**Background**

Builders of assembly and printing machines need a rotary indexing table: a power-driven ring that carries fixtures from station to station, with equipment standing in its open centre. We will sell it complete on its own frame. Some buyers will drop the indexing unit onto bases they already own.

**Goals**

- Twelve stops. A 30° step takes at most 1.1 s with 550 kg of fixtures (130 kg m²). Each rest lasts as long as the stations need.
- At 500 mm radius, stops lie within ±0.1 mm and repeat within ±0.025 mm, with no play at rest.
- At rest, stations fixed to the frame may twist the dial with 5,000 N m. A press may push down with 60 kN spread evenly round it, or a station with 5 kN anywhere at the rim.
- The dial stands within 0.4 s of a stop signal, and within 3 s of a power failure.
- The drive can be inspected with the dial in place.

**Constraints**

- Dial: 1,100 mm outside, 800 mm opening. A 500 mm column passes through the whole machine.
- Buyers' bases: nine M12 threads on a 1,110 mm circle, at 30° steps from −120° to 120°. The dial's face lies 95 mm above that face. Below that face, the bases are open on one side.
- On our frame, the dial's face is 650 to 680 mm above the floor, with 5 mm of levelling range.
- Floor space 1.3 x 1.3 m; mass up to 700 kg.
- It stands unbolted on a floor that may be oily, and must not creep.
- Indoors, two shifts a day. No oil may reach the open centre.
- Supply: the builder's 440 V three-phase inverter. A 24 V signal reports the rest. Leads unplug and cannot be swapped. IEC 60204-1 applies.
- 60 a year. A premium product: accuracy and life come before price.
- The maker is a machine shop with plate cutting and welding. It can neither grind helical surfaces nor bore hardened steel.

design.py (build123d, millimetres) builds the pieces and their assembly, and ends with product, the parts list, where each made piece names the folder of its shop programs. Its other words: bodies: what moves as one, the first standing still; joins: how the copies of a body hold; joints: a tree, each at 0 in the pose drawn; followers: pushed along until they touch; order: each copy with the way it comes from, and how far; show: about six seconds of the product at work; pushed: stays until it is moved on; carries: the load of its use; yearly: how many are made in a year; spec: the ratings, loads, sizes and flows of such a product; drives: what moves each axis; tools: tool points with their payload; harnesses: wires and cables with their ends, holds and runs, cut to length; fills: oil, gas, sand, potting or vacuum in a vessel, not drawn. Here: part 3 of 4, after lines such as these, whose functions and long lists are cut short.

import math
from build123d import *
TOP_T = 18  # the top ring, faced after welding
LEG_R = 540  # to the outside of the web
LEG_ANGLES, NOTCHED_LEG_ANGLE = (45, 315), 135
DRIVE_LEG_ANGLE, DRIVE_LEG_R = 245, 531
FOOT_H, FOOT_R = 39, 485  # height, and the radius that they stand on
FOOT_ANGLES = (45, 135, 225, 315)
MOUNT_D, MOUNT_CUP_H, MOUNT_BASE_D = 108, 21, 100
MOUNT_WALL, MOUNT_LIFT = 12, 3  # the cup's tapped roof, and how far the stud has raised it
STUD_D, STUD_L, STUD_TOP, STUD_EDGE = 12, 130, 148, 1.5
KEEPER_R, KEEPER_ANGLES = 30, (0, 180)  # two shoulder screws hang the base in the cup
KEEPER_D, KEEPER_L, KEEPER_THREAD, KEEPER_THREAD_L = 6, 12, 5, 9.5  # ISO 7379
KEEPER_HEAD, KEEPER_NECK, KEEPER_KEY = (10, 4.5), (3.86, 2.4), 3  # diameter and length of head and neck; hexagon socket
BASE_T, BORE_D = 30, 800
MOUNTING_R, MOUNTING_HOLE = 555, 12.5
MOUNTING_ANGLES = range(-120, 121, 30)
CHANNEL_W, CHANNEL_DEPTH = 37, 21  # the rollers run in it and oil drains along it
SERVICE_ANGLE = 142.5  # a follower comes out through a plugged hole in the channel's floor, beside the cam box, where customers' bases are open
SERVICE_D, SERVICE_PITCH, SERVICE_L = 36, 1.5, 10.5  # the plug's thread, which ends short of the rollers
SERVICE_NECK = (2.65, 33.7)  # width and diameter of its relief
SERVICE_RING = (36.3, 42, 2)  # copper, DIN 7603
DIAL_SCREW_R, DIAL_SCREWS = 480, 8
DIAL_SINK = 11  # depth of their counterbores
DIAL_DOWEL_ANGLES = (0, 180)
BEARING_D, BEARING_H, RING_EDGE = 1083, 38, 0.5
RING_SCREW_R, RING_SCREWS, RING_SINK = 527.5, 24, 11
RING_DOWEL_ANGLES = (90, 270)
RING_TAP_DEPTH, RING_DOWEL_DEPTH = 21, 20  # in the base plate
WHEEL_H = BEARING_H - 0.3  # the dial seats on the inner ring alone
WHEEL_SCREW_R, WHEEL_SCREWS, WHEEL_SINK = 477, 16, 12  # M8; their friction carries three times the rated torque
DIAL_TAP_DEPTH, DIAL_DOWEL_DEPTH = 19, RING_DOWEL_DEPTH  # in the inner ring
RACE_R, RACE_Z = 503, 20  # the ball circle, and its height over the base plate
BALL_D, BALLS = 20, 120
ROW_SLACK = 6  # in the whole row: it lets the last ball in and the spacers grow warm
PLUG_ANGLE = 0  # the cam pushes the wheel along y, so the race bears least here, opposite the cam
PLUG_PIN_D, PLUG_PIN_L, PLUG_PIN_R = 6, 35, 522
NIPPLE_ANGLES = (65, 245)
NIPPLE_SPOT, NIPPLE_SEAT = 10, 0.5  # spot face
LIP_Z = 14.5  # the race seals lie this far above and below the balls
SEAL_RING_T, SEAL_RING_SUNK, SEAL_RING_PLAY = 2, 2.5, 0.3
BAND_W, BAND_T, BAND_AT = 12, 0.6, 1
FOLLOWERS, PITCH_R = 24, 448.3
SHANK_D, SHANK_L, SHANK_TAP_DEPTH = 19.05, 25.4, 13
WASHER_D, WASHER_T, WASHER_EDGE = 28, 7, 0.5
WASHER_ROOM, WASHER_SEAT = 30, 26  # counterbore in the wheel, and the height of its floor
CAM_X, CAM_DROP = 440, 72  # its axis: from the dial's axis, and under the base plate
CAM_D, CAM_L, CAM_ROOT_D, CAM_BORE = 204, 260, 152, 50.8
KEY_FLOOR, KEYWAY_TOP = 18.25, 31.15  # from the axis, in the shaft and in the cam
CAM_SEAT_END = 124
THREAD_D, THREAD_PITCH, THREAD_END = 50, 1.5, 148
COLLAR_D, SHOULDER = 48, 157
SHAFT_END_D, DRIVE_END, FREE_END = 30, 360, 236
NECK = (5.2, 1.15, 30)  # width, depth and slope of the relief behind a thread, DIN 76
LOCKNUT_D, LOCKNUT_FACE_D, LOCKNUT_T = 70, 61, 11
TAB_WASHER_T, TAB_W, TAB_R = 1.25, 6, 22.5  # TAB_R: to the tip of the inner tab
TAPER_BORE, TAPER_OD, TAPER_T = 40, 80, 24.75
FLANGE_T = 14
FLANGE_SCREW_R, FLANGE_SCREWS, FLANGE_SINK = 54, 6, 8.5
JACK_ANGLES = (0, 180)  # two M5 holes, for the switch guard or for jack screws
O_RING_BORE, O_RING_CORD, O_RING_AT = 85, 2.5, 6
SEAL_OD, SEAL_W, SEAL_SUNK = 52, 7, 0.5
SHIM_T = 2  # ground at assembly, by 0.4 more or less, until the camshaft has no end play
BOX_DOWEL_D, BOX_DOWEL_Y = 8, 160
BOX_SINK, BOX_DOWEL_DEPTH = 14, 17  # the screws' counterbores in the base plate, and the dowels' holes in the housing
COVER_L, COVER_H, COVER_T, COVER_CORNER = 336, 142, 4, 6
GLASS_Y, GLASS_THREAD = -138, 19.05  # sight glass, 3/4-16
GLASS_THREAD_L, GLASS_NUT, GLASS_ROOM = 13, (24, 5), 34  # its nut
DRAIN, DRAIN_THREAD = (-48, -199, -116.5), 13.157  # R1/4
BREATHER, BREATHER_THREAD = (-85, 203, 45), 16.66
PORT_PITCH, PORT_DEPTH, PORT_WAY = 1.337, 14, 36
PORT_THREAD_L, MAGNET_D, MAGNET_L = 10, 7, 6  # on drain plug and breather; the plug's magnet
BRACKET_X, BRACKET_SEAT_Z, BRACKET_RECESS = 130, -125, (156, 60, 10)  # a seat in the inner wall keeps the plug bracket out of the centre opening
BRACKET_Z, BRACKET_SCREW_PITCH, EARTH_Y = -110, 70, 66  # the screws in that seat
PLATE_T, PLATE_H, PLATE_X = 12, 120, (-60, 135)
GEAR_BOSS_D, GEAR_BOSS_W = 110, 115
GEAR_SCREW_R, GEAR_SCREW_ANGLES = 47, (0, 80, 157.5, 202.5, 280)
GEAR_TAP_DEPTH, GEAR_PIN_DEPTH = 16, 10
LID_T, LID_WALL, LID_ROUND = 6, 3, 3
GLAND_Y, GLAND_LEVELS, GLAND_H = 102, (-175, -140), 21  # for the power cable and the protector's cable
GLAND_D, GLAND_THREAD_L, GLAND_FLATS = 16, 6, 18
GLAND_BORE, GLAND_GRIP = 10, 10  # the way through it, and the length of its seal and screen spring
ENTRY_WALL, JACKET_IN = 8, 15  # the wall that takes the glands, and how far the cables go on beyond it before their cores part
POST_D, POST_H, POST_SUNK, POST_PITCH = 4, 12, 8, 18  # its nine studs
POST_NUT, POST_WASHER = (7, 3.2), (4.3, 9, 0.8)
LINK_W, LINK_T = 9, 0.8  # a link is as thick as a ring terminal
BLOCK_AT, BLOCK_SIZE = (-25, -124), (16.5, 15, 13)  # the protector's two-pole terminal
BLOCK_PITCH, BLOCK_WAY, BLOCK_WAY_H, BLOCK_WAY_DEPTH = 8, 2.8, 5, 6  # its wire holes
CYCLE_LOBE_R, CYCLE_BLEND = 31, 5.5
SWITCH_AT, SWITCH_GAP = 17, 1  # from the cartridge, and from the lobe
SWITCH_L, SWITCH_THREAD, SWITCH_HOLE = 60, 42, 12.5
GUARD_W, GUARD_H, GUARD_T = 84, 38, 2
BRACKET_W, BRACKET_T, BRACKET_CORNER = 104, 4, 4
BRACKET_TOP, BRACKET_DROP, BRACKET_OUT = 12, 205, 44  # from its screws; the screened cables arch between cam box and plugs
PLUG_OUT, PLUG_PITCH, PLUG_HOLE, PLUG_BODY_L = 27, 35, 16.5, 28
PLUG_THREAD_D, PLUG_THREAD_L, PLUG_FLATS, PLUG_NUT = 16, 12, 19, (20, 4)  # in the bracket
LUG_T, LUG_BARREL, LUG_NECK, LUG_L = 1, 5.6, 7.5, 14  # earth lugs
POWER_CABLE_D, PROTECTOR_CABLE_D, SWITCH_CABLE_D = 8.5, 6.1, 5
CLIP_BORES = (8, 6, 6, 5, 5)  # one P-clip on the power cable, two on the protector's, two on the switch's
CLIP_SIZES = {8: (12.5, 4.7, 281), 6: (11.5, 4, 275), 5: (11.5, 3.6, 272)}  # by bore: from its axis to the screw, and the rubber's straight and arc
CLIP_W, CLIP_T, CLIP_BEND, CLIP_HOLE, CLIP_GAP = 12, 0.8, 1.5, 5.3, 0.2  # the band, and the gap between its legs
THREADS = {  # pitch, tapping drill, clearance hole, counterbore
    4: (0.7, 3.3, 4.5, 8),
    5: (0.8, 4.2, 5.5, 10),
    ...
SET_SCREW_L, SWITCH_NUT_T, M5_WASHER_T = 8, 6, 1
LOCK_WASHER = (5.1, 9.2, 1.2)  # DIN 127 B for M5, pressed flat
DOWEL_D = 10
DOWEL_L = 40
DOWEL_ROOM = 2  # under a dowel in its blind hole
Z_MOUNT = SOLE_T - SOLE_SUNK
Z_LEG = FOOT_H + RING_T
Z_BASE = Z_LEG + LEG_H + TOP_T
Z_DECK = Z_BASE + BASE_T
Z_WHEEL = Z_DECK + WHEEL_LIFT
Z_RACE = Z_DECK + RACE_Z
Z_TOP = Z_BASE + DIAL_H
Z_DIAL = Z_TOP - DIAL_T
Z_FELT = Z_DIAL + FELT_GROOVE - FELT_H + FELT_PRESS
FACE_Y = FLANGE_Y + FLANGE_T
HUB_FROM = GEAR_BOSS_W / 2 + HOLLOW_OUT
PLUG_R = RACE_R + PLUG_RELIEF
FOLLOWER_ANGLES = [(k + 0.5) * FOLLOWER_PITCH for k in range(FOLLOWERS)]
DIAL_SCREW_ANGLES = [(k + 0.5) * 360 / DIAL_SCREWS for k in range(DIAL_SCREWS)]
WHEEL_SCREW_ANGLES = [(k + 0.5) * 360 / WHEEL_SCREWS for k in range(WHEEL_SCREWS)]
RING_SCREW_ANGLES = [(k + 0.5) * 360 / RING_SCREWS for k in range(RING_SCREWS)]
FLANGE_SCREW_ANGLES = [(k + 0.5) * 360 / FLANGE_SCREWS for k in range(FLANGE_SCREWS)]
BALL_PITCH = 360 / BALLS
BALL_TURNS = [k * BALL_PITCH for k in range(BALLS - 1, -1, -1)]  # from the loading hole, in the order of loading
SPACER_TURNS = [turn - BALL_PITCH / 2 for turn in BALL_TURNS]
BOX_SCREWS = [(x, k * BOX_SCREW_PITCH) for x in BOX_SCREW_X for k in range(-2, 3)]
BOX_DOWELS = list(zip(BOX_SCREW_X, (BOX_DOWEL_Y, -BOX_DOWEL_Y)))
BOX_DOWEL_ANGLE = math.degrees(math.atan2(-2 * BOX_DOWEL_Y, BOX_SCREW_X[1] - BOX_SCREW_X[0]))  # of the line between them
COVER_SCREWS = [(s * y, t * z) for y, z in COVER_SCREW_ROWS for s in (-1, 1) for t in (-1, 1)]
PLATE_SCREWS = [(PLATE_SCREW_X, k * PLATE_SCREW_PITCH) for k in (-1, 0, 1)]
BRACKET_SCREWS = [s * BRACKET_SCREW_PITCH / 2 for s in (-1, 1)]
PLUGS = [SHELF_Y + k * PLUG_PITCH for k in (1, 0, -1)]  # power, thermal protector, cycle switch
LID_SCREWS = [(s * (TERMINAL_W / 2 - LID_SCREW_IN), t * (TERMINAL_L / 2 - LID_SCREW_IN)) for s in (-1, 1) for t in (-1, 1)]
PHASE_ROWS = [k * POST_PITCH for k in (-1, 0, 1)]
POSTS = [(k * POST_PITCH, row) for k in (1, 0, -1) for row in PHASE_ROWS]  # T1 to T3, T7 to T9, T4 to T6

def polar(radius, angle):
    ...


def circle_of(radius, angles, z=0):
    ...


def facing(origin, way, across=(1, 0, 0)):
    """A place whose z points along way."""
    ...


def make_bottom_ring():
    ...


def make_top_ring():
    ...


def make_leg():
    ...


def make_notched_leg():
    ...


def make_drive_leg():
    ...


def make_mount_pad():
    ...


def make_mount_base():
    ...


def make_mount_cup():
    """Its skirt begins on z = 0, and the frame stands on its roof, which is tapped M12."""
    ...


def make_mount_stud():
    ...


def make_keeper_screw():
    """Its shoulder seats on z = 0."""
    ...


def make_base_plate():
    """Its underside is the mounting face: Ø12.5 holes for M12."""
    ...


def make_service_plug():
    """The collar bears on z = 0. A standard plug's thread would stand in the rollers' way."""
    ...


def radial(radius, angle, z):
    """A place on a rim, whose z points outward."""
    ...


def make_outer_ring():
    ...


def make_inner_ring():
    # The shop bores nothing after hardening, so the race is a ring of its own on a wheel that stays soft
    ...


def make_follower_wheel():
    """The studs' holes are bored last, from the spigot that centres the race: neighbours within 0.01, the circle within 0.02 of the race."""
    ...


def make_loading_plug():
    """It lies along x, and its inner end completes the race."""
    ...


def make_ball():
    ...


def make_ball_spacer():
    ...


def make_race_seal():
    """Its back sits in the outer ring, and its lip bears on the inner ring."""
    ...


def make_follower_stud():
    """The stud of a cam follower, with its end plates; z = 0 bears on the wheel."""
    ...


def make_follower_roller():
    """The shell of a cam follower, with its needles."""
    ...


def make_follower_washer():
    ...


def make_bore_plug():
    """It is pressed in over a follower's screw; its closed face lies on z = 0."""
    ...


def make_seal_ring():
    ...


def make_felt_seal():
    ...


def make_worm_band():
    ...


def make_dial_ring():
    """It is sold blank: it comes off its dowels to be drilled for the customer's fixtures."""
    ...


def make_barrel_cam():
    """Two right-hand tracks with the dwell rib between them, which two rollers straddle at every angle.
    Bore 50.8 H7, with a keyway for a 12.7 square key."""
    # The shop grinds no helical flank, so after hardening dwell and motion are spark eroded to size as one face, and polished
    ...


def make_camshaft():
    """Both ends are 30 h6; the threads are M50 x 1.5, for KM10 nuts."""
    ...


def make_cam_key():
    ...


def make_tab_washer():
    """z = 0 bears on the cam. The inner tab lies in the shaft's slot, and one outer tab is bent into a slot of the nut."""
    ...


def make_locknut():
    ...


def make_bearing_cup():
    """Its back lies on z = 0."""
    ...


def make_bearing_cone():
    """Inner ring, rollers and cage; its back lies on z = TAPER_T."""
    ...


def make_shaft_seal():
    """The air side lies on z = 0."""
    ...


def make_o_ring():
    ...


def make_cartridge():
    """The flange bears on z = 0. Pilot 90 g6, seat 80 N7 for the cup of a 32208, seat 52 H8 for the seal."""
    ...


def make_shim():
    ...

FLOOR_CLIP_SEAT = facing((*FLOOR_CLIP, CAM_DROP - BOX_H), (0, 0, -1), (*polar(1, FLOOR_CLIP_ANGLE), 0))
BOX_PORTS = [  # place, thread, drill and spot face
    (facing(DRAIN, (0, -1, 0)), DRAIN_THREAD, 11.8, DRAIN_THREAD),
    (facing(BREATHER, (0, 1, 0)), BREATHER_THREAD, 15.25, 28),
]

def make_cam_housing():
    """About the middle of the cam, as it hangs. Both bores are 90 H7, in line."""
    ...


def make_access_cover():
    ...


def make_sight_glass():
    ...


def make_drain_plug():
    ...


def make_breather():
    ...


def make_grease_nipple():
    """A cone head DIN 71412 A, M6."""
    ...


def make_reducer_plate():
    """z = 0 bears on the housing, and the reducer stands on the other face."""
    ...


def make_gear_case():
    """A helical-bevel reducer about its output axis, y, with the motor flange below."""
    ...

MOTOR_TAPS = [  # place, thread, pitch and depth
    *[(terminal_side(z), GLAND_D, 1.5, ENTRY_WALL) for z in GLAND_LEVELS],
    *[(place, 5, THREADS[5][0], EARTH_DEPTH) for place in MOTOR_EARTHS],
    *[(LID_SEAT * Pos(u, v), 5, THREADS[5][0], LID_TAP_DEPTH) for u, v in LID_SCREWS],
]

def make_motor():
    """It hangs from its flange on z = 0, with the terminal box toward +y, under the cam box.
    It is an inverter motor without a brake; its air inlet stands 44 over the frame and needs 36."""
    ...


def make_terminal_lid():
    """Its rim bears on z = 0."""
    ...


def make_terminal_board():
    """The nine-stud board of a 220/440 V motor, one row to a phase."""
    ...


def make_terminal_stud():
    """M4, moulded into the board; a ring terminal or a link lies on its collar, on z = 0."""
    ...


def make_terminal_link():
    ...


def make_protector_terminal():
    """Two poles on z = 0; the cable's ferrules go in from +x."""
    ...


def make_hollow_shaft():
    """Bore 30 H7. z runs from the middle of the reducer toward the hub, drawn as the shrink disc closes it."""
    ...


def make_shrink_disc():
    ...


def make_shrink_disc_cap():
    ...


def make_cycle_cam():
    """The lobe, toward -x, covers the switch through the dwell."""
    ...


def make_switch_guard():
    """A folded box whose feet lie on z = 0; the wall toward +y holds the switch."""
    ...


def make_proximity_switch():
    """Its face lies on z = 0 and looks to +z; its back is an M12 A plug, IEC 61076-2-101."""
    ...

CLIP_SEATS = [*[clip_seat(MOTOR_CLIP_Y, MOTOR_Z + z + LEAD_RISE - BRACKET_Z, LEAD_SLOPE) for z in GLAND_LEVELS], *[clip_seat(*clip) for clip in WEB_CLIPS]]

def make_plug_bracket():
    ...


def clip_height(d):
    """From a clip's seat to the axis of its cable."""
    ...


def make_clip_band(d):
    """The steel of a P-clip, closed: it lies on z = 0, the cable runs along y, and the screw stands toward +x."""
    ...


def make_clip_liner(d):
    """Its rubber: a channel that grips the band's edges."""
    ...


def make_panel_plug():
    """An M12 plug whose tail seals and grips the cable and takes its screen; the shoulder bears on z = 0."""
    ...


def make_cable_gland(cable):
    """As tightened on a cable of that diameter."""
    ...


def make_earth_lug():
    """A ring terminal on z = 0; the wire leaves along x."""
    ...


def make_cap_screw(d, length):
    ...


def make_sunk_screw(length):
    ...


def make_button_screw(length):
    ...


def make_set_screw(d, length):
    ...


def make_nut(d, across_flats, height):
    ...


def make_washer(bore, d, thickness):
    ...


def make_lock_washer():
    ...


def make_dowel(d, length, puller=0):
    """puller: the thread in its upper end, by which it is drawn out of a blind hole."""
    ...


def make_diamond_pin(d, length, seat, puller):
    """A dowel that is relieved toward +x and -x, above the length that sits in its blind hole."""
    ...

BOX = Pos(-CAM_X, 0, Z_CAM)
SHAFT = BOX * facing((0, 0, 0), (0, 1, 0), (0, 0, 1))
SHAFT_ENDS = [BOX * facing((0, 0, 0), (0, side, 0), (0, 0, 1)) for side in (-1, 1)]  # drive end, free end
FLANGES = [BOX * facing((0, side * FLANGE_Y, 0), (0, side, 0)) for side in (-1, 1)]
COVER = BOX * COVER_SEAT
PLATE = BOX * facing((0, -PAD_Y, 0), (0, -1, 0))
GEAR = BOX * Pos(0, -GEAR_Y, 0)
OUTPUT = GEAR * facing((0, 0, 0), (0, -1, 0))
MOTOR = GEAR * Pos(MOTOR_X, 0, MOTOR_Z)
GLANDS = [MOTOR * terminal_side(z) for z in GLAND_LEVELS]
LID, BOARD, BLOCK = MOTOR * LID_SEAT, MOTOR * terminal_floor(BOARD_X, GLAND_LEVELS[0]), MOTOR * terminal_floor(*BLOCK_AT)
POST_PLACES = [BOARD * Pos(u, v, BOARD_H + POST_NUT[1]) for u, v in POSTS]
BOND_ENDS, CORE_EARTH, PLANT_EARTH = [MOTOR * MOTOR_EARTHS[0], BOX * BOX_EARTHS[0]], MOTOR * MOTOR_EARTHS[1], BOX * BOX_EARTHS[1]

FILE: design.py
EARTHS = [*[place * Pos(0, 0, LUG_T) for place in BOND_ENDS], CORE_EARTH * Pos(0, 0, LINK_T), PLANT_EARTH * Pos(0, 0, M5_WASHER_T)]  # on top of what each earth screw clamps
GUARD = FLANGES[1] * Pos(0, 0, FLANGE_T)
CYCLE = SHAFT * Pos(0, 0, FACE_Y + SWITCH_AT)
SWITCH = BOX * Pos(0, FACE_Y + SWITCH_AT, -CYCLE_LOBE_R - SWITCH_GAP)
FLIP = Rot(180, 0, 0)
BRACKET = BOX * Pos(BRACKET_X + BRACKET_T, 0, BRACKET_Z) * Rot(0, 0, 180)
PLUG_PLACES = [BRACKET * Pos(PLUG_OUT, y, BRACKET_T - BRACKET_DROP) * FLIP for y in PLUGS]  # they open downward
CLIPS = [*[BRACKET * seat for seat in CLIP_SEATS], BOX * FLOOR_CLIP_SEAT]
CLIP_EYES = [place * Pos(CLIP_SIZES[d][0], 0, 2 * CLIP_T + CLIP_GAP) for place, d in zip(CLIPS, CLIP_BORES)]
FEET = circle_of(FOOT_R, FOOT_ANGLES)
FOLLOWER_PLACES = circle_of(PITCH_R, FOLLOWER_ANGLES, Z_WHEEL)
SERVICE = Pos(*polar(PITCH_R, SERVICE_ANGLE), Z_BASE - SERVICE_RING[2])
BOX_PINS = [Pos(x - CAM_X, y, Z_BASE - BOX_DOWEL_DEPTH + DOWEL_ROOM) * Rot(0, 0, BOX_DOWEL_ANGLE) for x, y in BOX_DOWELS]
RING_PINS = [Rot(0, 0, a) * Pos(RING_SCREW_R, 0, Z_DECK - RING_DOWEL_DEPTH + DOWEL_ROOM) for a in RING_DOWEL_ANGLES]
DIAL_PINS = [Rot(0, 0, a) * Pos(DIAL_SCREW_R, 0, Z_DIAL - DIAL_DOWEL_DEPTH + DOWEL_ROOM) for a in DIAL_DOWEL_ANGLES]

if __name__ == "__main__":
    leg, mount_base, mount_cup, mount_stud = make_leg(), make_mount_base(), make_mount_cup(), make_mount_stud()
    mount_pad, keeper_screw = make_mount_pad(), make_keeper_screw()
    ball, spacer, race_seal, nipple = make_ball(), make_ball_spacer(), make_race_seal(), make_grease_nipple()
    stud, roller, washer, bore_plug = make_follower_stud(), make_follower_roller(), make_follower_washer(), make_bore_plug()
    tab_washer, locknut, cup, cone = make_tab_washer(), make_locknut(), make_bearing_cup(), make_bearing_cone()
    cartridge, shim, shaft_seal, o_ring, panel_plug = make_cartridge(), make_shim(), make_shaft_seal(), make_o_ring(), make_panel_plug()
    m12x45, m10x45, m10x30, m10x25 = make_cap_screw(12, 45), make_cap_screw(10, 45), make_cap_screw(10, 30), make_cap_screw(10, 25)
    m8x30, m8x25, m8x20, m5x12, m5x10 = make_cap_screw(8, 30), make_cap_screw(8, 25), make_cap_screw(8, 20), make_cap_screw(5, 12), make_cap_screw(5, 10)
    sunk_16, sunk_25, button_12 = make_sunk_screw(16), make_sunk_screw(25), make_button_screw(12)
    foot_nut, switch_nut, plug_nut = make_nut(12, 18, 10.8), make_nut(12, 18, SWITCH_NUT_T), make_nut(PLUG_THREAD_D, *PLUG_NUT)
    dowel_8, dowel_10 = make_dowel(BOX_DOWEL_D, DOWEL_L, puller=5), make_dowel(DOWEL_D, DOWEL_L, puller=6)
    diamond_8 = make_diamond_pin(BOX_DOWEL_D, DOWEL_L, BOX_DOWEL_DEPTH - DOWEL_ROOM, puller=5)
    diamond_10 = make_diamond_pin(DOWEL_D, DOWEL_L, RING_DOWEL_DEPTH - DOWEL_ROOM, puller=6)
    lug, washer_5, lock_washer, button_16 = make_earth_lug(), make_washer(5.3, 10, M5_WASHER_T), make_lock_washer(), make_button_screw(16)
    post, link, post_washer, post_nut = make_terminal_stud(), make_terminal_link(), make_washer(*POST_WASHER), make_nut(POST_D, *POST_NUT)
    bands, liners = {d: make_clip_band(d) for d in CLIP_SIZES}, {d: make_clip_liner(d) for d in CLIP_SIZES}
    assembly = Compound(children=[
        *[place * mount_pad for place in FEET],  # Mount pad
        *[place * Pos(0, 0, Z_MOUNT) * mount_base for place in FEET],  # Mount base
        *[place * Pos(0, 0, FOOT_H - MOUNT_CUP_H) * mount_cup for place in FEET],  # Mount cup
        *[place * hole * FLIP * keeper_screw for place in FEET for hole in circle_of(KEEPER_R, KEEPER_ANGLES, FOOT_H - MOUNT_WALL)],  # Keeper screw
        *[place * Pos(0, 0, STUD_TOP) * mount_stud for place in FEET],  # Mount stud
        *[place * Pos(0, 0, Z_LEG) * foot_nut for place in FEET],  # Mount nut
        Pos(0, 0, FOOT_H) * make_bottom_ring(),  # Bottom ring-1
        *[Rot(0, 0, a) * Pos(LEG_R, 0, Z_LEG) * leg for a in LEG_ANGLES],  # Leg
        Rot(0, 0, NOTCHED_LEG_ANGLE) * Pos(LEG_R, 0, Z_LEG) * make_notched_leg(),  # Notched leg-1
        Rot(0, 0, DRIVE_LEG_ANGLE) * Pos(DRIVE_LEG_R, 0, Z_LEG) * make_drive_leg(),  # Drive leg-1
        Pos(0, 0, Z_BASE - TOP_T) * make_top_ring(),  # Top ring-1
        Pos(0, 0, Z_BASE) * make_base_plate(),  # Base plate-1
        *[place * m12x45 for place in circle_of(MOUNTING_R, MOUNTING_ANGLES, Z_DECK)],  # Mounting screw
        SERVICE * make_service_plug(),  # Service plug-1
        SERVICE * make_washer(*SERVICE_RING),  # Sealing ring-1
        BOX * make_cam_housing(),  # Cam housing-1
        *[Pos(x - CAM_X, y, Z_DECK - BOX_SINK) * m10x30 for x, y in BOX_SCREWS],  # Housing screw
        BOX_PINS[0] * dowel_8,  # Housing dowel-1
        BOX_PINS[1] * diamond_8,  # Housing diamond pin-1
        COVER * make_access_cover(),  # Access cover-1
        *[COVER * Pos(u, v, COVER_T) * button_12 for u, v in COVER_SCREWS],  # Cover screw
        COVER * Pos(-GLASS_Y, 0, COVER_T) * Rot(0, 0, 30) * make_sight_glass(),  # Sight glass-1
        COVER * Pos(-GLASS_Y, 0, 0) * FLIP * make_nut(GLASS_THREAD, *GLASS_NUT),  # Sight glass nut-1
        BOX * BOX_PORTS[0][0] * make_drain_plug(),  # Drain plug-1
        BOX * BOX_PORTS[1][0] * make_breather(),  # Breather-1
        SHAFT * make_barrel_cam(),  # Barrel cam-1
        SHAFT * make_camshaft(),  # Camshaft-1
        SHAFT * Pos(KEY_FLOOR, 0, 0) * make_cam_key(),  # Cam key-1
        *[end * Pos(0, 0, CAM_L / 2) * tab_washer for end in SHAFT_ENDS],  # Tab washer
        *[end * Pos(0, 0, CAM_L / 2 + TAB_WASHER_T) * locknut for end in SHAFT_ENDS],  # Locknut
        *[end * Pos(0, 0, SHOULDER + TAPER_T) * FLIP * cone for end in SHAFT_ENDS],  # Bearing cone
        *[end * Pos(0, 0, SHOULDER + TAPER_T) * FLIP * cup for end in SHAFT_ENDS],  # Bearing cup
        *[flange * cartridge for flange in FLANGES],  # Cartridge
        *[flange * Pos(0, 0, -SHIM_T) * shim for flange in FLANGES],  # Shim
        *[flange * Pos(0, 0, -O_RING_AT) * o_ring for flange in FLANGES],  # O-ring
        *[flange * Pos(0, 0, FLANGE_T - SEAL_SUNK) * FLIP * shaft_seal for flange in FLANGES],  # Shaft seal
        *[flange * place * m8x20 for flange in FLANGES for place in circle_of(FLANGE_SCREW_R, FLANGE_SCREW_ANGLES, FLANGE_T - FLANGE_SINK)],  # Cartridge screw
        Pos(0, 0, Z_DECK - SEAL_RING_SUNK) * make_seal_ring(),  # Seal ring-1
        Pos(0, 0, Z_FELT) * make_felt_seal(),  # Felt seal-1
        Pos(0, 0, Z_FELT + BAND_AT) * make_worm_band(),  # Worm band-1
        Pos(0, 0, Z_DECK) * make_outer_ring(),  # Outer ring-1
        *[place * m10x45 for place in circle_of(RING_SCREW_R, RING_SCREW_ANGLES, Z_DECK + BEARING_H - RING_SINK)],  # Ring screw
        RING_PINS[0] * dowel_10,  # Ring dowel-1
        RING_PINS[1] * diamond_10,  # Ring diamond pin-1
        *[Pos(0, 0, Z_RACE) * turn * Pos(0, 0, LIP_Z) * race_seal for turn in (FLIP, Pos())],  # Race seal
        *[radial(BEARING_D / 2 - NIPPLE_SEAT, a, Z_RACE) * nipple for a in NIPPLE_ANGLES],  # Grease nipple
        *[Rot(0, 0, PLUG_ANGLE + a) * Pos(RACE_R, 0, Z_RACE) * ball for a in BALL_TURNS],  # Ball
        *[Rot(0, 0, PLUG_ANGLE + a) * Pos(polar(RACE_R, BALL_PITCH / 2)[0], 0, Z_RACE) * Rot(90, 0, 0) * spacer for a in SPACER_TURNS],  # Ball spacer
        Rot(0, 0, PLUG_ANGLE) * Pos(PLUG_R, 0, Z_RACE) * make_loading_plug(),  # Loading plug-1
        Pos(*polar(PLUG_PIN_R, PLUG_ANGLE), Z_RACE - PLUG_PIN_L / 2) * make_dowel(PLUG_PIN_D, PLUG_PIN_L),  # Plug pin-1
        Pos(0, 0, Z_WHEEL) * make_follower_wheel(),  # Follower wheel-1
        Pos(0, 0, Z_WHEEL) * make_inner_ring(),  # Inner ring-1
        *[place * m8x25 for place in circle_of(WHEEL_SCREW_R, WHEEL_SCREW_ANGLES, Z_DIAL - WHEEL_SINK)],  # Wheel screw
        *[place * stud for place in FOLLOWER_PLACES],  # Follower stud
        *[place * roller for place in FOLLOWER_PLACES],  # Follower roller
        *[place * Pos(0, 0, WASHER_SEAT) * washer for place in FOLLOWER_PLACES],  # Follower washer
        *[place * Pos(0, 0, WASHER_SEAT + WASHER_T) * sunk_16 for place in FOLLOWER_PLACES],  # Follower screw
        *[place * Pos(0, 0, WHEEL_H) * bore_plug for place in FOLLOWER_PLACES],  # Bore plug
        Pos(0, 0, Z_DIAL) * make_dial_ring(),  # Dial ring-1
        *[place * m8x30 for place in circle_of(DIAL_SCREW_R, DIAL_SCREW_ANGLES, Z_TOP - DIAL_SINK)],  # Dial screw
        DIAL_PINS[0] * dowel_10,  # Dial dowel-1
        DIAL_PINS[1] * diamond_10,  # Dial diamond pin-1
        PLATE * make_reducer_plate(),  # Reducer plate-1
        *[PLATE * Pos(x, y, PLATE_T) * m10x25 for x, y in PLATE_SCREWS],  # Plate screw
        *[PLATE * place * FLIP * sunk_25 for place in circle_of(GEAR_SCREW_R, GEAR_SCREW_ANGLES)],  # Reducer screw
        GEAR * make_gear_case(),  # Gear case-1
        MOTOR * make_motor(),  # Motor-1
        OUTPUT * make_hollow_shaft(),  # Hollow shaft-1
        OUTPUT * Pos(0, 0, HUB_FROM) * make_shrink_disc(),  # Shrink disc-1
        OUTPUT * Pos(0, 0, GEAR_BOSS_W / 2) * make_shrink_disc_cap(),  # Shrink disc cap-1
        BOARD * make_terminal_board(),  # Terminal board-1
        *[place * post for place in POST_PLACES],  # Terminal stud
        *[place * Pos(-POST_PITCH / 2, 0) * link for place in POST_PLACES[3:6]],  # Terminal link
        *[place * Pos(0, 0, LINK_T) * post_washer for place in POST_PLACES],  # Terminal washer
        *[place * Pos(0, 0, LINK_T + POST_WASHER[2]) * post_nut for place in POST_PLACES],  # Terminal nut
        BLOCK * make_protector_terminal(),  # Protector terminal-1
        LID * make_terminal_lid(),  # Terminal lid-1
        *[LID * Pos(u, v, LID_T) * button_16 for u, v in LID_SCREWS],  # Lid screw
        GLANDS[0] * make_cable_gland(POWER_CABLE_D),  # Cable gland-1
        GLANDS[1] * make_cable_gland(PROTECTOR_CABLE_D),  # Protector gland-1
        *[place * lug for place in BOND_ENDS],  # Earth lug
        *[place * washer_5 for place in EARTHS],  # Earth washer
        PLANT_EARTH * washer_5,  # Earth washer-5
        *[place * Pos(0, 0, M5_WASHER_T) * lock_washer for place in EARTHS],  # Earth lock washer
        *[place * Pos(0, 0, M5_WASHER_T + LOCK_WASHER[2]) * m5x12 for place in EARTHS],  # Earth screw
        CYCLE * make_cycle_cam(),  # Cycle cam-1
        CYCLE * radial(SHAFT_END_D / 2 + SET_SCREW_L, 0, 0) * make_set_screw(6, SET_SCREW_L),  # Set screw-1
        GUARD * make_switch_guard(),  # Switch guard-1
        *[GUARD * place * m5x10 for place in circle_of(FLANGE_SCREW_R, JACK_ANGLES, GUARD_T)],  # Guard screw
        SWITCH * make_proximity_switch(),  # Proximity switch-1
        *[BOX * Pos(0, FACE_Y + SWITCH_AT, z) * switch_nut for z in (GUARD_T - GUARD_W / 2, -GUARD_W / 2 - SWITCH_NUT_T)],  # Switch nut
        BRACKET * make_plug_bracket(),  # Plug bracket-1
        *[BRACKET * facing((0, y, 0), (-1, 0, 0), (0, 1, 0)) * m5x12 for y in BRACKET_SCREWS],  # Bracket screw
        PLUG_PLACES[0] * panel_plug,  # Power plug-1
        PLUG_PLACES[1] * panel_plug,  # Protector plug-1
        PLUG_PLACES[2] * panel_plug,  # Signal plug-1
        *[place * Pos(0, 0, BRACKET_T) * plug_nut for place in PLUG_PLACES],  # Plug nut
        CLIPS[0] * bands[8],  # Power clip-1
        CLIPS[0] * liners[8],  # Power clip liner-1
        *[place * bands[6] for place in CLIPS[1:3]],  # Protector clip
        *[place * liners[6] for place in CLIPS[1:3]],  # Protector clip liner
        *[place * bands[5] for place in CLIPS[3:]],  # Signal clip
        *[place * liners[5] for place in CLIPS[3:]],  # Signal clip liner
        *[place * washer_5 for place in CLIP_EYES],  # Clip washer
        *[place * Pos(0, 0, M5_WASHER_T) * m5x10 for place in CLIP_EYES],  # Clip screw
    ])


# ---- The product
def copies(name, count):
    return [f"{name}-{k + 1}" for k in range(count)]


def made(folder, material, finish, *threads):
    return {"folder": folder, "material": material, "finish": finish, **({"threads": list(threads)} if threads else {})}


def bought(name, material, finish, grams, *threads):
    return {"bought": name, "material": material, "finish": finish, "grams": grams, **({"threads": list(threads)} if threads else {})}


def thread(male, d, pitch, start, end):
    """start and end: points, or heights on the z axis."""
    start, end = ([0, 0, p] if isinstance(p, (int, float)) else list(p) for p in (start, end))
    return {"male": male, "d": d, "pitch": pitch, "from": start, "to": end}


def put(names, way=None, travel=None, **words):
    return {"put": [names] if isinstance(names, str) else names, **({"from": list(way), "travel": travel} if way else {}), **words}


def loaded(name, turn):
    return put(name, LOADING_WAY, 60, turn={"at": [0, 0, Z_RACE], "axis": [0, 0, 1], "angle": -turn})


def point(place):
    return list(place.position)


def heading(place, way=(0, 0, 1)):
    """That way of a place, in the machine."""
    return list((place * Pos(way)).position - place.position)


def p_clip(name, d, band_grams, liner_grams):
    sold_as = f"P-clip {d} mm, band {CLIP_W} wide, rubber-lined steel, M5"
    return {name: bought(sold_as, "zinc steel", "zinc steel", band_grams), f"{name} liner": bought(sold_as, "rubber NBR", "black rubber", liner_grams)}


ABOVE, BELOW, OUTSIDE, INSIDE, DRIVE_SIDE, FREE_SIDE = (0, 0, 1), (0, 0, -1), (-1, 0, 0), (1, 0, 0), (0, -1, 0), (0, 1, 0)
ENDS = [(1, DRIVE_SIDE), (2, FREE_SIDE)]
FRAME_PAINT, BOX_PAINT, DRIVE_PAINT = "#d9d9db paint", "#aab0bb paint", "#c9cedb paint"
DIAL_STEEL, OILED_STEEL = "#ebe7e3 ground steel", "#918c87 oiled steel"
GEARMOTOR = "helical-bevel gear motor 0.75 kW, 440 V, 29.96:1, 60 rpm, hollow shaft 30, inverter duty, with thermal protector in the winding"
FOLLOWER = "cam follower 31.75 x 19.05, needle rollers, plain stud 19.05 x 25.4, tapped M8, hexagon 6.35 in the head"
DOWEL, DIAMOND = "extractable dowel pin 10 m6 x 40, tapped M6, ISO 8735", "extractable diamond locating pin 10 m6 x 40, tapped M6"
TAPER = "taper roller bearing 32208, 40 x 80 x 24.75"
GLAND = "brass EMC cable gland M16 x 1.5, cable 5 to 9 mm, IP68, with a spring for the screen"
CLIP_COPIES = ["Power clip-1", *copies("Protector clip", 2), *copies("Signal clip", 2)]
LINER_COPIES = [clip.replace("-", " liner-") for clip in CLIP_COPIES]
LOADING_WAY = (*polar(1, PLUG_ANGLE), 0)

pieces = {
    "Mount pad": made("mount_pad", "rubber NBR", "black rubber"),  # 80 Shore A
    "Mount base": made("mount_base", "steel C45", "zinc steel"),
    "Mount cup": made("mount_cup", "steel C45", "zinc steel", thread(False, STUD_D, THREADS[STUD_D][0], MOUNT_CUP_H - MOUNT_WALL, MOUNT_CUP_H), *[
        thread(False, KEEPER_THREAD, THREADS[KEEPER_THREAD][0], *[(*polar(KEEPER_R, a), z) for z in (MOUNT_CUP_H - MOUNT_WALL, MOUNT_CUP_H)]) for a in KEEPER_ANGLES]),

    "Keeper screw": bought("shoulder screw 6 x 12, M5, ISO 7379, 12.9", "alloy steel 12.9", "blackened steel", 6.4,
                           thread(True, KEEPER_THREAD, THREADS[KEEPER_THREAD][0], -KEEPER_NECK[1], -KEEPER_THREAD_L)),
    "Mount stud": bought(f"levelling screw M{STUD_D} x {STUD_L} with hexagon socket, class 10.9", "alloy steel 42CrMo4", "steel", 98, thread(True, STUD_D, THREADS[STUD_D][0], 0, -STUD_L)),
    "Mount nut": {"bought": "ISO4032 M12"},
    "Bottom ring": made("bottom_ring", "mild steel S235", FRAME_PAINT),
    "Leg": made("leg", "mild steel S235", FRAME_PAINT),
    "Notched leg": made("notched_leg", "mild steel S235", FRAME_PAINT),
    "Drive leg": made("drive_leg", "mild steel S235", FRAME_PAINT),
    "Top ring": made("top_ring", "mild steel S235", FRAME_PAINT),
    "Base plate": made("base_plate", "structural steel S355", OILED_STEEL,
                       thread(False, SERVICE_D, SERVICE_PITCH, *[(*polar(PITCH_R, SERVICE_ANGLE), z) for z in (0, BASE_T - CHANNEL_DEPTH)])),
    "Service plug": made("service_plug", "steel C45", "blackened steel", thread(True, SERVICE_D, SERVICE_PITCH, SERVICE_NECK[0], SERVICE_L)),
    "Sealing ring": bought("flat sealing ring DIN 7603 36 x 42 x 2, copper, for M36", "copper, annealed", "copper", 6.3),
    "Mounting screw": {"bought": "ISO4762 M12x45", "finish": "zinc steel"},
    "Cam housing": made("cam_housing", "cast iron GJL-300", BOX_PAINT, thread(False, BREATHER_THREAD, PORT_PITCH, BREATHER, Vector(BREATHER) - (0, PORT_DEPTH, 0))),
    "Housing screw": {"bought": "ISO4762 M10x30", "finish": "blackened steel"},
    "Housing dowel": bought("extractable dowel pin 8 m6 x 40, tapped M5, ISO 8735", "hardened steel, 60 HRC", "ground steel", 14),
    "Housing diamond pin": bought("extractable diamond locating pin 8 m6 x 40, tapped M5", "hardened steel, 60 HRC", "ground steel", 13),
    "Access cover": made("access_cover", "mild steel S235", BOX_PAINT),
    "Cover screw": {"bought": "ISO7380 M5x12", "finish": "zinc steel"},
    "Sight glass": bought("oil sight glass 3/4-16, with sealing ring", "steel and glass", "blackened steel", 40, thread(True, GLASS_THREAD, 1.588, 0, -GLASS_THREAD_L)),
    "Sight glass nut": bought("thin nut 3/4-16", "steel", "zinc steel", 8, thread(False, GLASS_THREAD, 1.588, 0, GLASS_NUT[1])),
    "Drain plug": bought("magnetic taper screw plug DIN906 R1/4", "steel", "blackened steel", 10, thread(True, DRAIN_THREAD, PORT_PITCH, 0, -PORT_THREAD_L)),
    "Breather": bought("breather G3/8, sintered filter", "brass", "brass", 35, thread(True, BREATHER_THREAD, PORT_PITCH, 0, -PORT_THREAD_L)),
    "Barrel cam": made("barrel_cam", "tool steel D2", "polished steel"),
    "Camshaft": made("camshaft", "alloy steel 42CrMo4", "ground steel", *[thread(True, THREAD_D, THREAD_PITCH, s * (CAM_SEAT_END + NECK[0]), s * THREAD_END) for s in (-1, 1)]),
    "Cam key": bought("parallel key 12.7 x 12.7 x 190.5, round ends", "steel C45", "steel", 237),
    "Tab washer": bought("lock washer MB10", "steel", "steel", 14),  # one tab is bent once the nut is tight
    "Locknut": bought("bearing locknut KM10, M50 x 1.5", "steel", "blackened steel", 145, thread(False, THREAD_D, THREAD_PITCH, 0, LOCKNUT_T)),
    "Bearing cone": bought(TAPER, "bearing steel 100Cr6", "ground steel", 355),
    "Bearing cup": bought(TAPER, "bearing steel 100Cr6", "ground steel", 175),
    "Cartridge": made("cartridge", "steel C45", OILED_STEEL),
    "Shim": made("shim", "steel DC01", "ground steel"),
    "O-ring": {"bought": "ORING 85x2.5", "material": "rubber NBR"},
    "Shaft seal": bought("rotary shaft seal 35 x 52 x 7, type AS, nbr", "rubber NBR", "black rubber", 18),
    "Cartridge screw": {"bought": "ISO4762 M8x20", "finish": "blackened steel"},
    "Seal ring": made("seal_ring", "steel DC01", OILED_STEEL),
    "Felt seal": made("felt_seal", "felt", "grey felt"),
    "Worm band": bought("worm-drive band clamp 820 x 12", "stainless steel 304", "stainless steel", 170),
    "Outer ring": made("outer_ring", "alloy steel 42CrMo4", OILED_STEEL),
    "Ring screw": {"bought": "ISO4762 M10x45", "finish": "blackened steel"},
    "Ring dowel": bought(DOWEL, "hardened steel, 60 HRC", "ground steel", 22),
    "Ring diamond pin": bought(DIAMOND, "hardened steel, 60 HRC", "ground steel", 21),
    "Race seal": bought("slewing ring lip seal 1003 x 7 x 3", "rubber NBR", "black rubber", 65),
    "Grease nipple": bought("cone-head lubricator M6, straight", "zinc steel", "zinc steel", 3.1, thread(True, 6, 1, -5.5, 0)),
    "Ball": {"bought": "BALL 20"},  # one grade to a bearing, from steps of 0.002
    "Ball spacer": bought("slewing ring spacer 18 x 12 for 20 mm balls", "acetal (POM)", "white plastic", 3),
    "Loading plug": made("loading_plug", "alloy steel 42CrMo4", OILED_STEEL),
    "Plug pin": {"bought": "ISO2338 6x35"},
    "Follower wheel": made("follower_wheel", "alloy steel 42CrMo4", OILED_STEEL),
    "Inner ring": made("inner_ring", "alloy steel 42CrMo4", OILED_STEEL),
    "Wheel screw": {"bought": "ISO4762 M8x25", "finish": "blackened steel"},
    "Follower stud": bought(FOLLOWER, "bearing steel 100Cr6", "ground steel", 115, thread(False, 8, 1.25, SHANK_L, SHANK_L - SHANK_TAP_DEPTH)),
    "Follower roller": bought(FOLLOWER, "bearing steel 100Cr6", "ground steel", 60),
    "Follower washer": made("follower_washer", "steel C45", "blackened steel"),
    "Follower screw": {"bought": "ISO10642 M8x16", "finish": "blackened steel"},
    "Bore plug": bought("end cover seal 30 x 4, steel cup in nbr", "rubber NBR", "black rubber", 4),
    "Dial ring": made("dial_ring", "steel C45", DIAL_STEEL),
    "Dial screw": {"bought": "ISO4762 M8x30", "finish": "blackened steel"},
    "Dial dowel": bought(DOWEL, "hardened steel, 60 HRC", "ground steel", 22),
    "Dial diamond pin": bought(DIAMOND, "hardened steel, 60 HRC", "ground steel", 21),
    "Reducer plate": made("reducer_plate", "mild steel S235", OILED_STEEL),
    "Plate screw": {"bought": "ISO4762 M10x25", "finish": "blackened steel"},
    "Reducer screw": {"bought": "ISO10642 M8x25", "finish": "blackened steel"},
    "Gear case": bought(GEARMOTOR, "cast iron", DRIVE_PAINT, 11000, *[
        thread(False, 8, 1.25, (x, GEAR_BOSS_W / 2, z), (x, GEAR_BOSS_W / 2 - GEAR_TAP_DEPTH, z)) for x, z in (polar(GEAR_SCREW_R, a) for a in GEAR_SCREW_ANGLES)]),
    "Motor": bought(GEARMOTOR, "aluminium and steel", DRIVE_PAINT, 11500, *[
        thread(False, d, pitch, place.position, (place * Pos(0, 0, -depth)).position) for place, d, pitch, depth in MOTOR_TAPS]),
    "Hollow shaft": bought(GEARMOTOR, "steel C45", "steel", 890),
    "Shrink disc": bought("shrink disc clamp 36 x 62, 5 screws M5", "alloy steel 42CrMo4", "blackened steel", 290),
    "Shrink disc cap": bought("shrink disc cap 72 x 34, with pry slot", "steel DC01", "#aeaeae paint", 130),
    "Terminal board": bought(GEARMOTOR, "BMC", "#e6dfc8 plastic", 100),
    "Terminal stud": bought(GEARMOTOR, "brass", "brass", 3, thread(True, POST_D, THREADS[POST_D][0], 0, POST_H - POST_NUT[1])),
    "Terminal link": bought(GEARMOTOR, "brass", "brass", 1.3),
    "Terminal washer": {"bought": "ISO7089 M4", "material": "brass", "finish": "brass"},
    "Terminal nut": {"bought": "ISO4032 M4", "material": "brass", "finish": "brass"},
    "Protector terminal": bought(GEARMOTOR, "PA6 V0", "white plastic", 4.5),
    "Terminal lid": bought("die-cast box lid 124 x 146 with its gasket, IP55", "aluminium A380", DRIVE_PAINT, 175),  # it comes with the gearmotor
    "Lid screw": {"bought": "ISO7380 M5x16", "finish": "zinc steel"},
    "Cable gland": bought(GLAND, "brass, nickel plated", "nickel", 26, thread(True, GLAND_D, 1.5, 0, -GLAND_THREAD_L)),
    "Protector gland": bought(GLAND, "brass, nickel plated", "nickel", 26, thread(True, GLAND_D, 1.5, 0, -GLAND_THREAD_L)),
    "Earth lug": bought("crimp ring terminal M5, bare, 4-6 mm2", "copper, tinned", "tin", 1.4),
    "Earth washer": {"bought": "ISO7089 M5"},
    "Earth lock washer": bought("spring lock washer M5, DIN 127 B, 5.1 x 9.2 x 1.2", "zinc steel", "zinc steel", 0.4),
    "Earth screw": {"bought": "ISO4762 M5x12", "finish": "zinc steel"},
    "Cycle cam": made("cycle_cam", "steel C45", "blackened steel"),
    "Set screw": {"bought": "ISO4026 M6x8"},
    "Switch guard": made("switch_guard", "steel DC01", BOX_PAINT),
    "Guard screw": {"bought": "ISO4762 M5x10"},
    "Proximity switch": bought("inductive sensor M12, flush, 2 mm, PNP 24 V, plug M12", "brass, nickel plated", "nickel", 28, thread(True, 12, 1, 0, -SWITCH_THREAD)),
    "Switch nut": {"bought": "ISO4035 M12x1"},
    "Plug bracket": made("plug_bracket", "mild steel S235", BOX_PAINT),
    "Bracket screw": {"bought": "ISO4762 M5x12"},
    "Power plug": bought("M12 S panel plug, 3 poles and earth, screened, crimp contacts 1.5 mm2, 630 V 12 A", "brass, nickel plated", "nickel", 30, thread(True, PLUG_THREAD_D, 1.5, 0, PLUG_THREAD_L)),
    "Protector plug": bought("M12 B panel plug, 4 pins, screened, crimp contacts 0.75 mm2, 24 V 4 A", "brass, nickel plated", "nickel", 30, thread(True, PLUG_THREAD_D, 1.5, 0, PLUG_THREAD_L)),
    "Signal plug": bought("M12 A panel plug, 4 pins, crimp contacts 0.34 mm2, 24 V 4 A", "brass, nickel plated", "nickel", 30, thread(True, PLUG_THREAD_D, 1.5, 0, PLUG_THREAD_L)),
    "Plug nut": bought("panel nut M16 x 1.5", "brass, nickel plated", "nickel", 5, thread(False, PLUG_THREAD_D, 1.5, 0, PLUG_NUT[1])),
    **p_clip("Power clip", 8, 4.9, 0.9),
    **p_clip("Protector clip", 6, 4.4, 0.7),
    **p_clip("Signal clip", 5, 4.2, 0.6),
    "Clip washer": {"bought": "ISO7089 M5"},
    "Clip screw": {"bought": "ISO4762 M5x10", "finish": "zinc steel"},
}

legs, studs, rollers = copies("Leg", len(LEG_ANGLES)) + ["Notched leg-1", "Drive leg-1"], copies("Follower stud", FOLLOWERS), copies("Follower roller", FOLLOWERS)
housing_pins, ring_pins, dial_pins = ([f"{part} dowel-1", f"{part} diamond pin-1"] for part in ("Housing", "Ring", "Dial"))
cartridge_screws, bore_plugs = copies("Cartridge screw", 2 * FLANGE_SCREWS), copies("Bore plug", FOLLOWERS)
wheel_screws, mounts = copies("Wheel screw", WHEEL_SCREWS), range(1, len(FEET) + 1)


def mount_steps(k):
    return [
        put(f"Mount cup-{k}"),
        put(f"Mount base-{k}", BELOW, 15),
        put([f"Keeper screw-{2 * k - 1}", f"Keeper screw-{2 * k}"], BELOW, 40),  # with thread locker
        put(f"Mount pad-{k}", BELOW, 10),
        put(f"Mount stud-{k}", ABOVE, 30),
    ]


frame_steps = [put("Bottom ring-1"), put(legs, ABOVE, 30), put("Top ring-1", ABOVE, 30)]

cam_box_steps = [
    put("Cam housing-1"),
    put("Barrel cam-1", ABOVE, 200),
    {"group": "shaft", "steps": [put("Camshaft-1"), put("Cam key-1", ABOVE, 20)]},
    put("@shaft", DRIVE_SIDE, 460),
    *[step for k, way in ENDS for step in (
        put(f"Tab washer-{k}", way, 240),
        put(f"Locknut-{k}", way, 240),
        put(f"Bearing cone-{k}", way, 215),
        {"group": f"cartridge {k}", "steps": [
            put(f"Cartridge-{k}"),
            put(f"Bearing cup-{k}", [-v for v in way], 30),
            put(f"Shim-{k}", [-v for v in way], 40),
            put(f"O-ring-{k}", in_place="opened")]},  # stretched over the pilot
        put(f"@cartridge {k}", way, 210),
        put(cartridge_screws[(k - 1) * FLANGE_SCREWS:k * FLANGE_SCREWS], way, 30),
        put(f"Shaft seal-{k}", way, 170))],
    put("Drain plug-1", DRIVE_SIDE, 25),
    put("Breather-1", FREE_SIDE, 20),
    put(housing_pins, ABOVE, 20),
    put("Base plate-1", ABOVE, 50),  # on silicone sealant
    put(copies("Housing screw", len(BOX_SCREWS)), ABOVE, 50),
    put("Cycle cam-1", FREE_SIDE, 30),
    put("Set screw-1", ABOVE, 12),  # with thread locker, once the lobe is set to the dwell
    {"group": "switch", "steps": [
        put("Switch guard-1"),
        put("Proximity switch-1", BELOW, 20),
        put("Switch nut-1", ABOVE, 12),
        put("Switch nut-2", BELOW, 55)]},
    put("@switch", FREE_SIDE, 40),
    put(copies("Guard screw", 2), FREE_SIDE, 15),
]

bearing_steps = [
    put("Outer ring-1"),
    put(copies("Race seal", 2), in_place="threaded"),  # cut from a coil, pushed into the groove and glued end to end
    {"group": "wheel", "steps": [
        put("Follower wheel-1"),
        put("Inner ring-1", ABOVE, 45),  # warmed by 30 C, it drops on with 0.3 of room
        put(wheel_screws, ABOVE, 45)]},  # with thread locker, once it is cold
    put("@wheel", ABOVE, 50),
    # Balls and spacers go in by turns at the loading hole and are pushed on round the race; the row's slack is gathered to let the last ball in.
    # The balls' grade is picked until the bare bearing turns at 50 to 80 N m, and the spacers' until that slack is left.
    *[loaded(f"{name}-{k + 1}", turns[k]) for k in range(BALLS - 1) for name, turns in (("Ball", BALL_TURNS), ("Ball spacer", SPACER_TURNS))],
    loaded(f"Ball spacer-{BALLS}", SPACER_TURNS[-1]),
    put(f"Ball-{BALLS}", LOADING_WAY, 60, aside={f"Ball spacer-{BALLS - k}": [*polar(ROW_SLACK / 2, PLUG_ANGLE + way), 0] for k, way in ((0, -90), (1, 90))}),
    put("Loading plug-1", LOADING_WAY, 50),
    put("Plug pin-1", ABOVE, 45),
    *[put(f"Grease nipple-{k + 1}", (*polar(1, a), 0), 12) for k, a in enumerate(NIPPLE_ANGLES)],
    put(studs + rollers, BELOW, 35),  # graded by diameter, so that each pair grips the rib alike; each is oiled and drawn in by a long M8 screw of grade 12.9, with 7 to 20 kN
    put(copies("Follower washer", FOLLOWERS), ABOVE, 20),
    put(copies("Follower screw", FOLLOWERS), ABOVE, 30),  # with thread locker
    put(bore_plugs, ABOVE, 10),
]


def earth_steps(numbers, way):
    return [put([f"Earth {part}-{k}" for k in numbers], way, 40) for part in ("washer", "lock washer", "screw")]


terminal_washers, terminal_nuts = copies("Terminal washer", len(POSTS)), copies("Terminal nut", len(POSTS))

drive_steps = [
    put(["Gear case-1", "Motor-1", "Hollow shaft-1", "Terminal board-1", *copies("Terminal stud", len(POSTS)), *copies("Terminal link", len(PHASE_ROWS)), "Protector terminal-1"]),
    put("Shrink disc-1", DRIVE_SIDE, 30),
    put("Reducer plate-1", FREE_SIDE, 20),
    put(copies("Reducer screw", len(GEAR_SCREW_ANGLES)), FREE_SIDE, 35),
    # The motor is wired on the bench: both cables, each with its plug on, are threaded through their glands and then crimped.
    put(["Cable gland-1", "Protector gland-1"], INSIDE, 15),
    put(terminal_washers, FREE_SIDE, 35),
    put(terminal_nuts, FREE_SIDE, 35),  # 1.2 N m
    *earth_steps([3], FREE_SIDE),
    put("Terminal lid-1", FREE_SIDE, 20),
    put(copies("Lid screw", len(LID_SCREWS)), FREE_SIDE, 25),
]

wiring_steps = [
    put("Plug bracket-1", INSIDE, 60),
    put(copies("Bracket screw", 2), INSIDE, 15),
    put(["Power plug-1", "Protector plug-1", "Signal plug-1"], ABOVE, 25),  # on their cables
    put(copies("Plug nut", len(PLUGS)), BELOW, 25),
    # each clip is spread, closed round its cable and screwed down
    *[put(names, heading(place), 20) for k, place in enumerate(CLIPS) for names in ([CLIP_COPIES[k], LINER_COPIES[k]], f"Clip washer-{k + 1}", f"Clip screw-{k + 1}")],
    put([*copies("Earth lug", len(BOND_ENDS)), "Earth washer-5"], INSIDE, 15),
    *earth_steps([1, 2, 4], INSIDE),
]


# ---- Wiring
def panel_end(k, copy, by, keyed):
    return {"on": "Plug bracket-1", "drawn": copy, "by": by, "keyed": keyed, "at": point(PLUG_PLACES[k] * Pos(0, 0, -PLUG_BODY_L)), "out": list(ABOVE)}


def ring_end(copy, d, place, **words):
    return {"on": copy, "by": f"ring M{d}", "at": point(place), "out": heading(place, (1, 0, 0)), "row": heading(place), **words}


def lug_end(k, copy):
    return {**ring_end(copy, 5, BOND_ENDS[k] * Pos(LUG_L, 0, LUG_BARREL / 2)), "drawn": f"Earth lug-{k + 1}"}


def jacket_end(k):
    """Where a motor cable's cores part, inside the terminal box."""
    return {"by": "strip", "at": point(GLANDS[k] * Pos(0, 0, -ENTRY_WALL - JACKET_IN)), "along": list(OUTSIDE)}


def gland_hold(k, copy):
    return {"by": copy, "at": point(GLANDS[k] * Pos(0, 0, GLAND_H - GLAND_GRIP / 2)), "along": list(INSIDE)}


def clip_hold(k):
    return {"by": LINER_COPIES[k], "after": CLIP_COPIES[k], "at": point(CLIPS[k] * Pos(0, 0, clip_height(CLIP_BORES[k]))), "along": heading(CLIPS[k], (0, 1, 0))}


harnesses = [
    {"name": "Motor power", "after": "Cable gland-1",
     "ends": {"X1": panel_end(0, "Power plug-1", "M12 power 4", "S coded"),
              "jacket": jacket_end(0),
              **{f"T{k + 1}": ring_end(f"Terminal stud-{k + 1}", POST_D, POST_PLACES[k], fitted_in_place=True) for k in range(3)},
              "PE": ring_end("Motor-1", 5, CORE_EARTH, fitted_in_place=True)},
     "holds": {"gland": gland_hold(0, "Cable gland-1"), "clip": clip_hold(0)},
     "runs": [["jacket", 39, "gland", 150, "clip", 130, "X1"],
              ["jacket", 44, "T1"], ["jacket", 37, "T2"], ["jacket", 44, "T3"], ["jacket", 80, "PE"]],  # the earth core has the most slack, and would part last
     "cables": [{"kind": "4x1.5 screened flex cable, PUR, 600 V, orange", "d": POWER_CABLE_D, "from": "X1", "to": "jacket",  # class 6 strands, for a fixed radius of 4 diameters
                 "cores": [["U", "1", "1", "brown", 1.7], ["V", "2", "2", "black", 1.7], ["W", "3", "3", "grey", 1.7], ["PE", "PE", "4", "green-yellow"]]}],
     "wires": [["U", "jacket.1", "T1.1", "1.5 mm2 600 V brown", 1.7], ["V", "jacket.2", "T2.1", "1.5 mm2 600 V black", 1.7],
               ["W", "jacket.3", "T3.1", "1.5 mm2 600 V grey", 1.7], ["PE", "jacket.4", "PE.1", "1.5 mm2 600 V green-yellow"]]},
    {"name": "Thermal protector", "after": "Protector gland-1",
     "ends": {"X2": panel_end(1, "Protector plug-1", "M12 4", "B coded"),
              "jacket": jacket_end(1),
              "TH": {"on": "Protector terminal-1", "by": "ferrule", "at": point(BLOCK * Pos(BLOCK_SIZE[0] / 2, 0, BLOCK_WAY_H)), "out": list(INSIDE), "row": list(BELOW), "pitch": BLOCK_PITCH}},
     "holds": {"gland": gland_hold(1, "Protector gland-1"), "wing": clip_hold(1), "web": clip_hold(2)},
     "runs": [["jacket", 39, "gland", 145, "wing", 95, "web", 105, "X2"], ["jacket", 60, "TH"]],
     "cables": [{"kind": "2x0.75 screened cable, PUR, 600 V, grey", "d": PROTECTOR_CABLE_D, "from": "X2", "to": "jacket",
                 "cores": [["TH1", "1", "1", "brown", 0.01], ["TH2", "2", "2", "white", 0.01]]}],
     "wires": [["TH1", "jacket.1", "TH.1", "0.75 mm2 brown", 0.01], ["TH2", "jacket.2", "TH.2", "0.75 mm2 white", 0.01]]},
    {"name": "Cycle switch", "after": "Signal plug-1",
     "ends": {"X3": panel_end(2, "Signal plug-1", "M12 4", "A coded"),
              "B1": {"on": "Proximity switch-1", "by": "M12 4", "at": point(SWITCH * Pos(0, 0, -SWITCH_L)), "out": list(BELOW), "row": list(INSIDE)}},
     "holds": {"web": clip_hold(3), "floor": clip_hold(4)},
     "runs": [["B1", 105, "floor", 140, "web", 80, "X3"]],
     "cables": [{"kind": "3x0.34 cable, PUR, black", "d": SWITCH_CABLE_D, "from": "X3", "to": "B1",
                 "cores": [["+24V", "1", "1", "brown", 0.2], ["0V", "3", "3", "blue", 0.2], ["DWELL", "4", "4", "black", 0.2]]}]},
    {"name": "Motor bond", "after": "Earth lug-1",
     "ends": {"motor": lug_end(0, "Motor-1"), "box": lug_end(1, "Cam housing-1")},
     "runs": [["motor", 180, "box"]],
     "wires": [["PE", "motor.1", "box.1", "4 mm2 green-yellow"]]},
]

product = {
    "name": "Ring rotary indexer, 1,100 mm dial, 12 stops, on its frame",
    "yearly": 60,
    "pieces": pieces,
    "bodies": {
        "frame": ["Base plate-1"],
        "cam": ["Camshaft-1", "Barrel cam-1", "Cam key-1", *copies("Tab washer", 2), *copies("Locknut", 2), *copies("Bearing cone", 2),
                "Hollow shaft-1", "Shrink disc-1", "Cycle cam-1", "Set screw-1"],
        "dial": ["Dial ring-1", "Inner ring-1", "Follower wheel-1", *wheel_screws, *studs, *copies("Follower washer", FOLLOWERS), *copies("Follower screw", FOLLOWERS),
                 *bore_plugs, *copies("Dial screw", DIAL_SCREWS), *dial_pins],
        **{f"roller {k + 1}": [roller] for k, roller in enumerate(rollers)},
    },
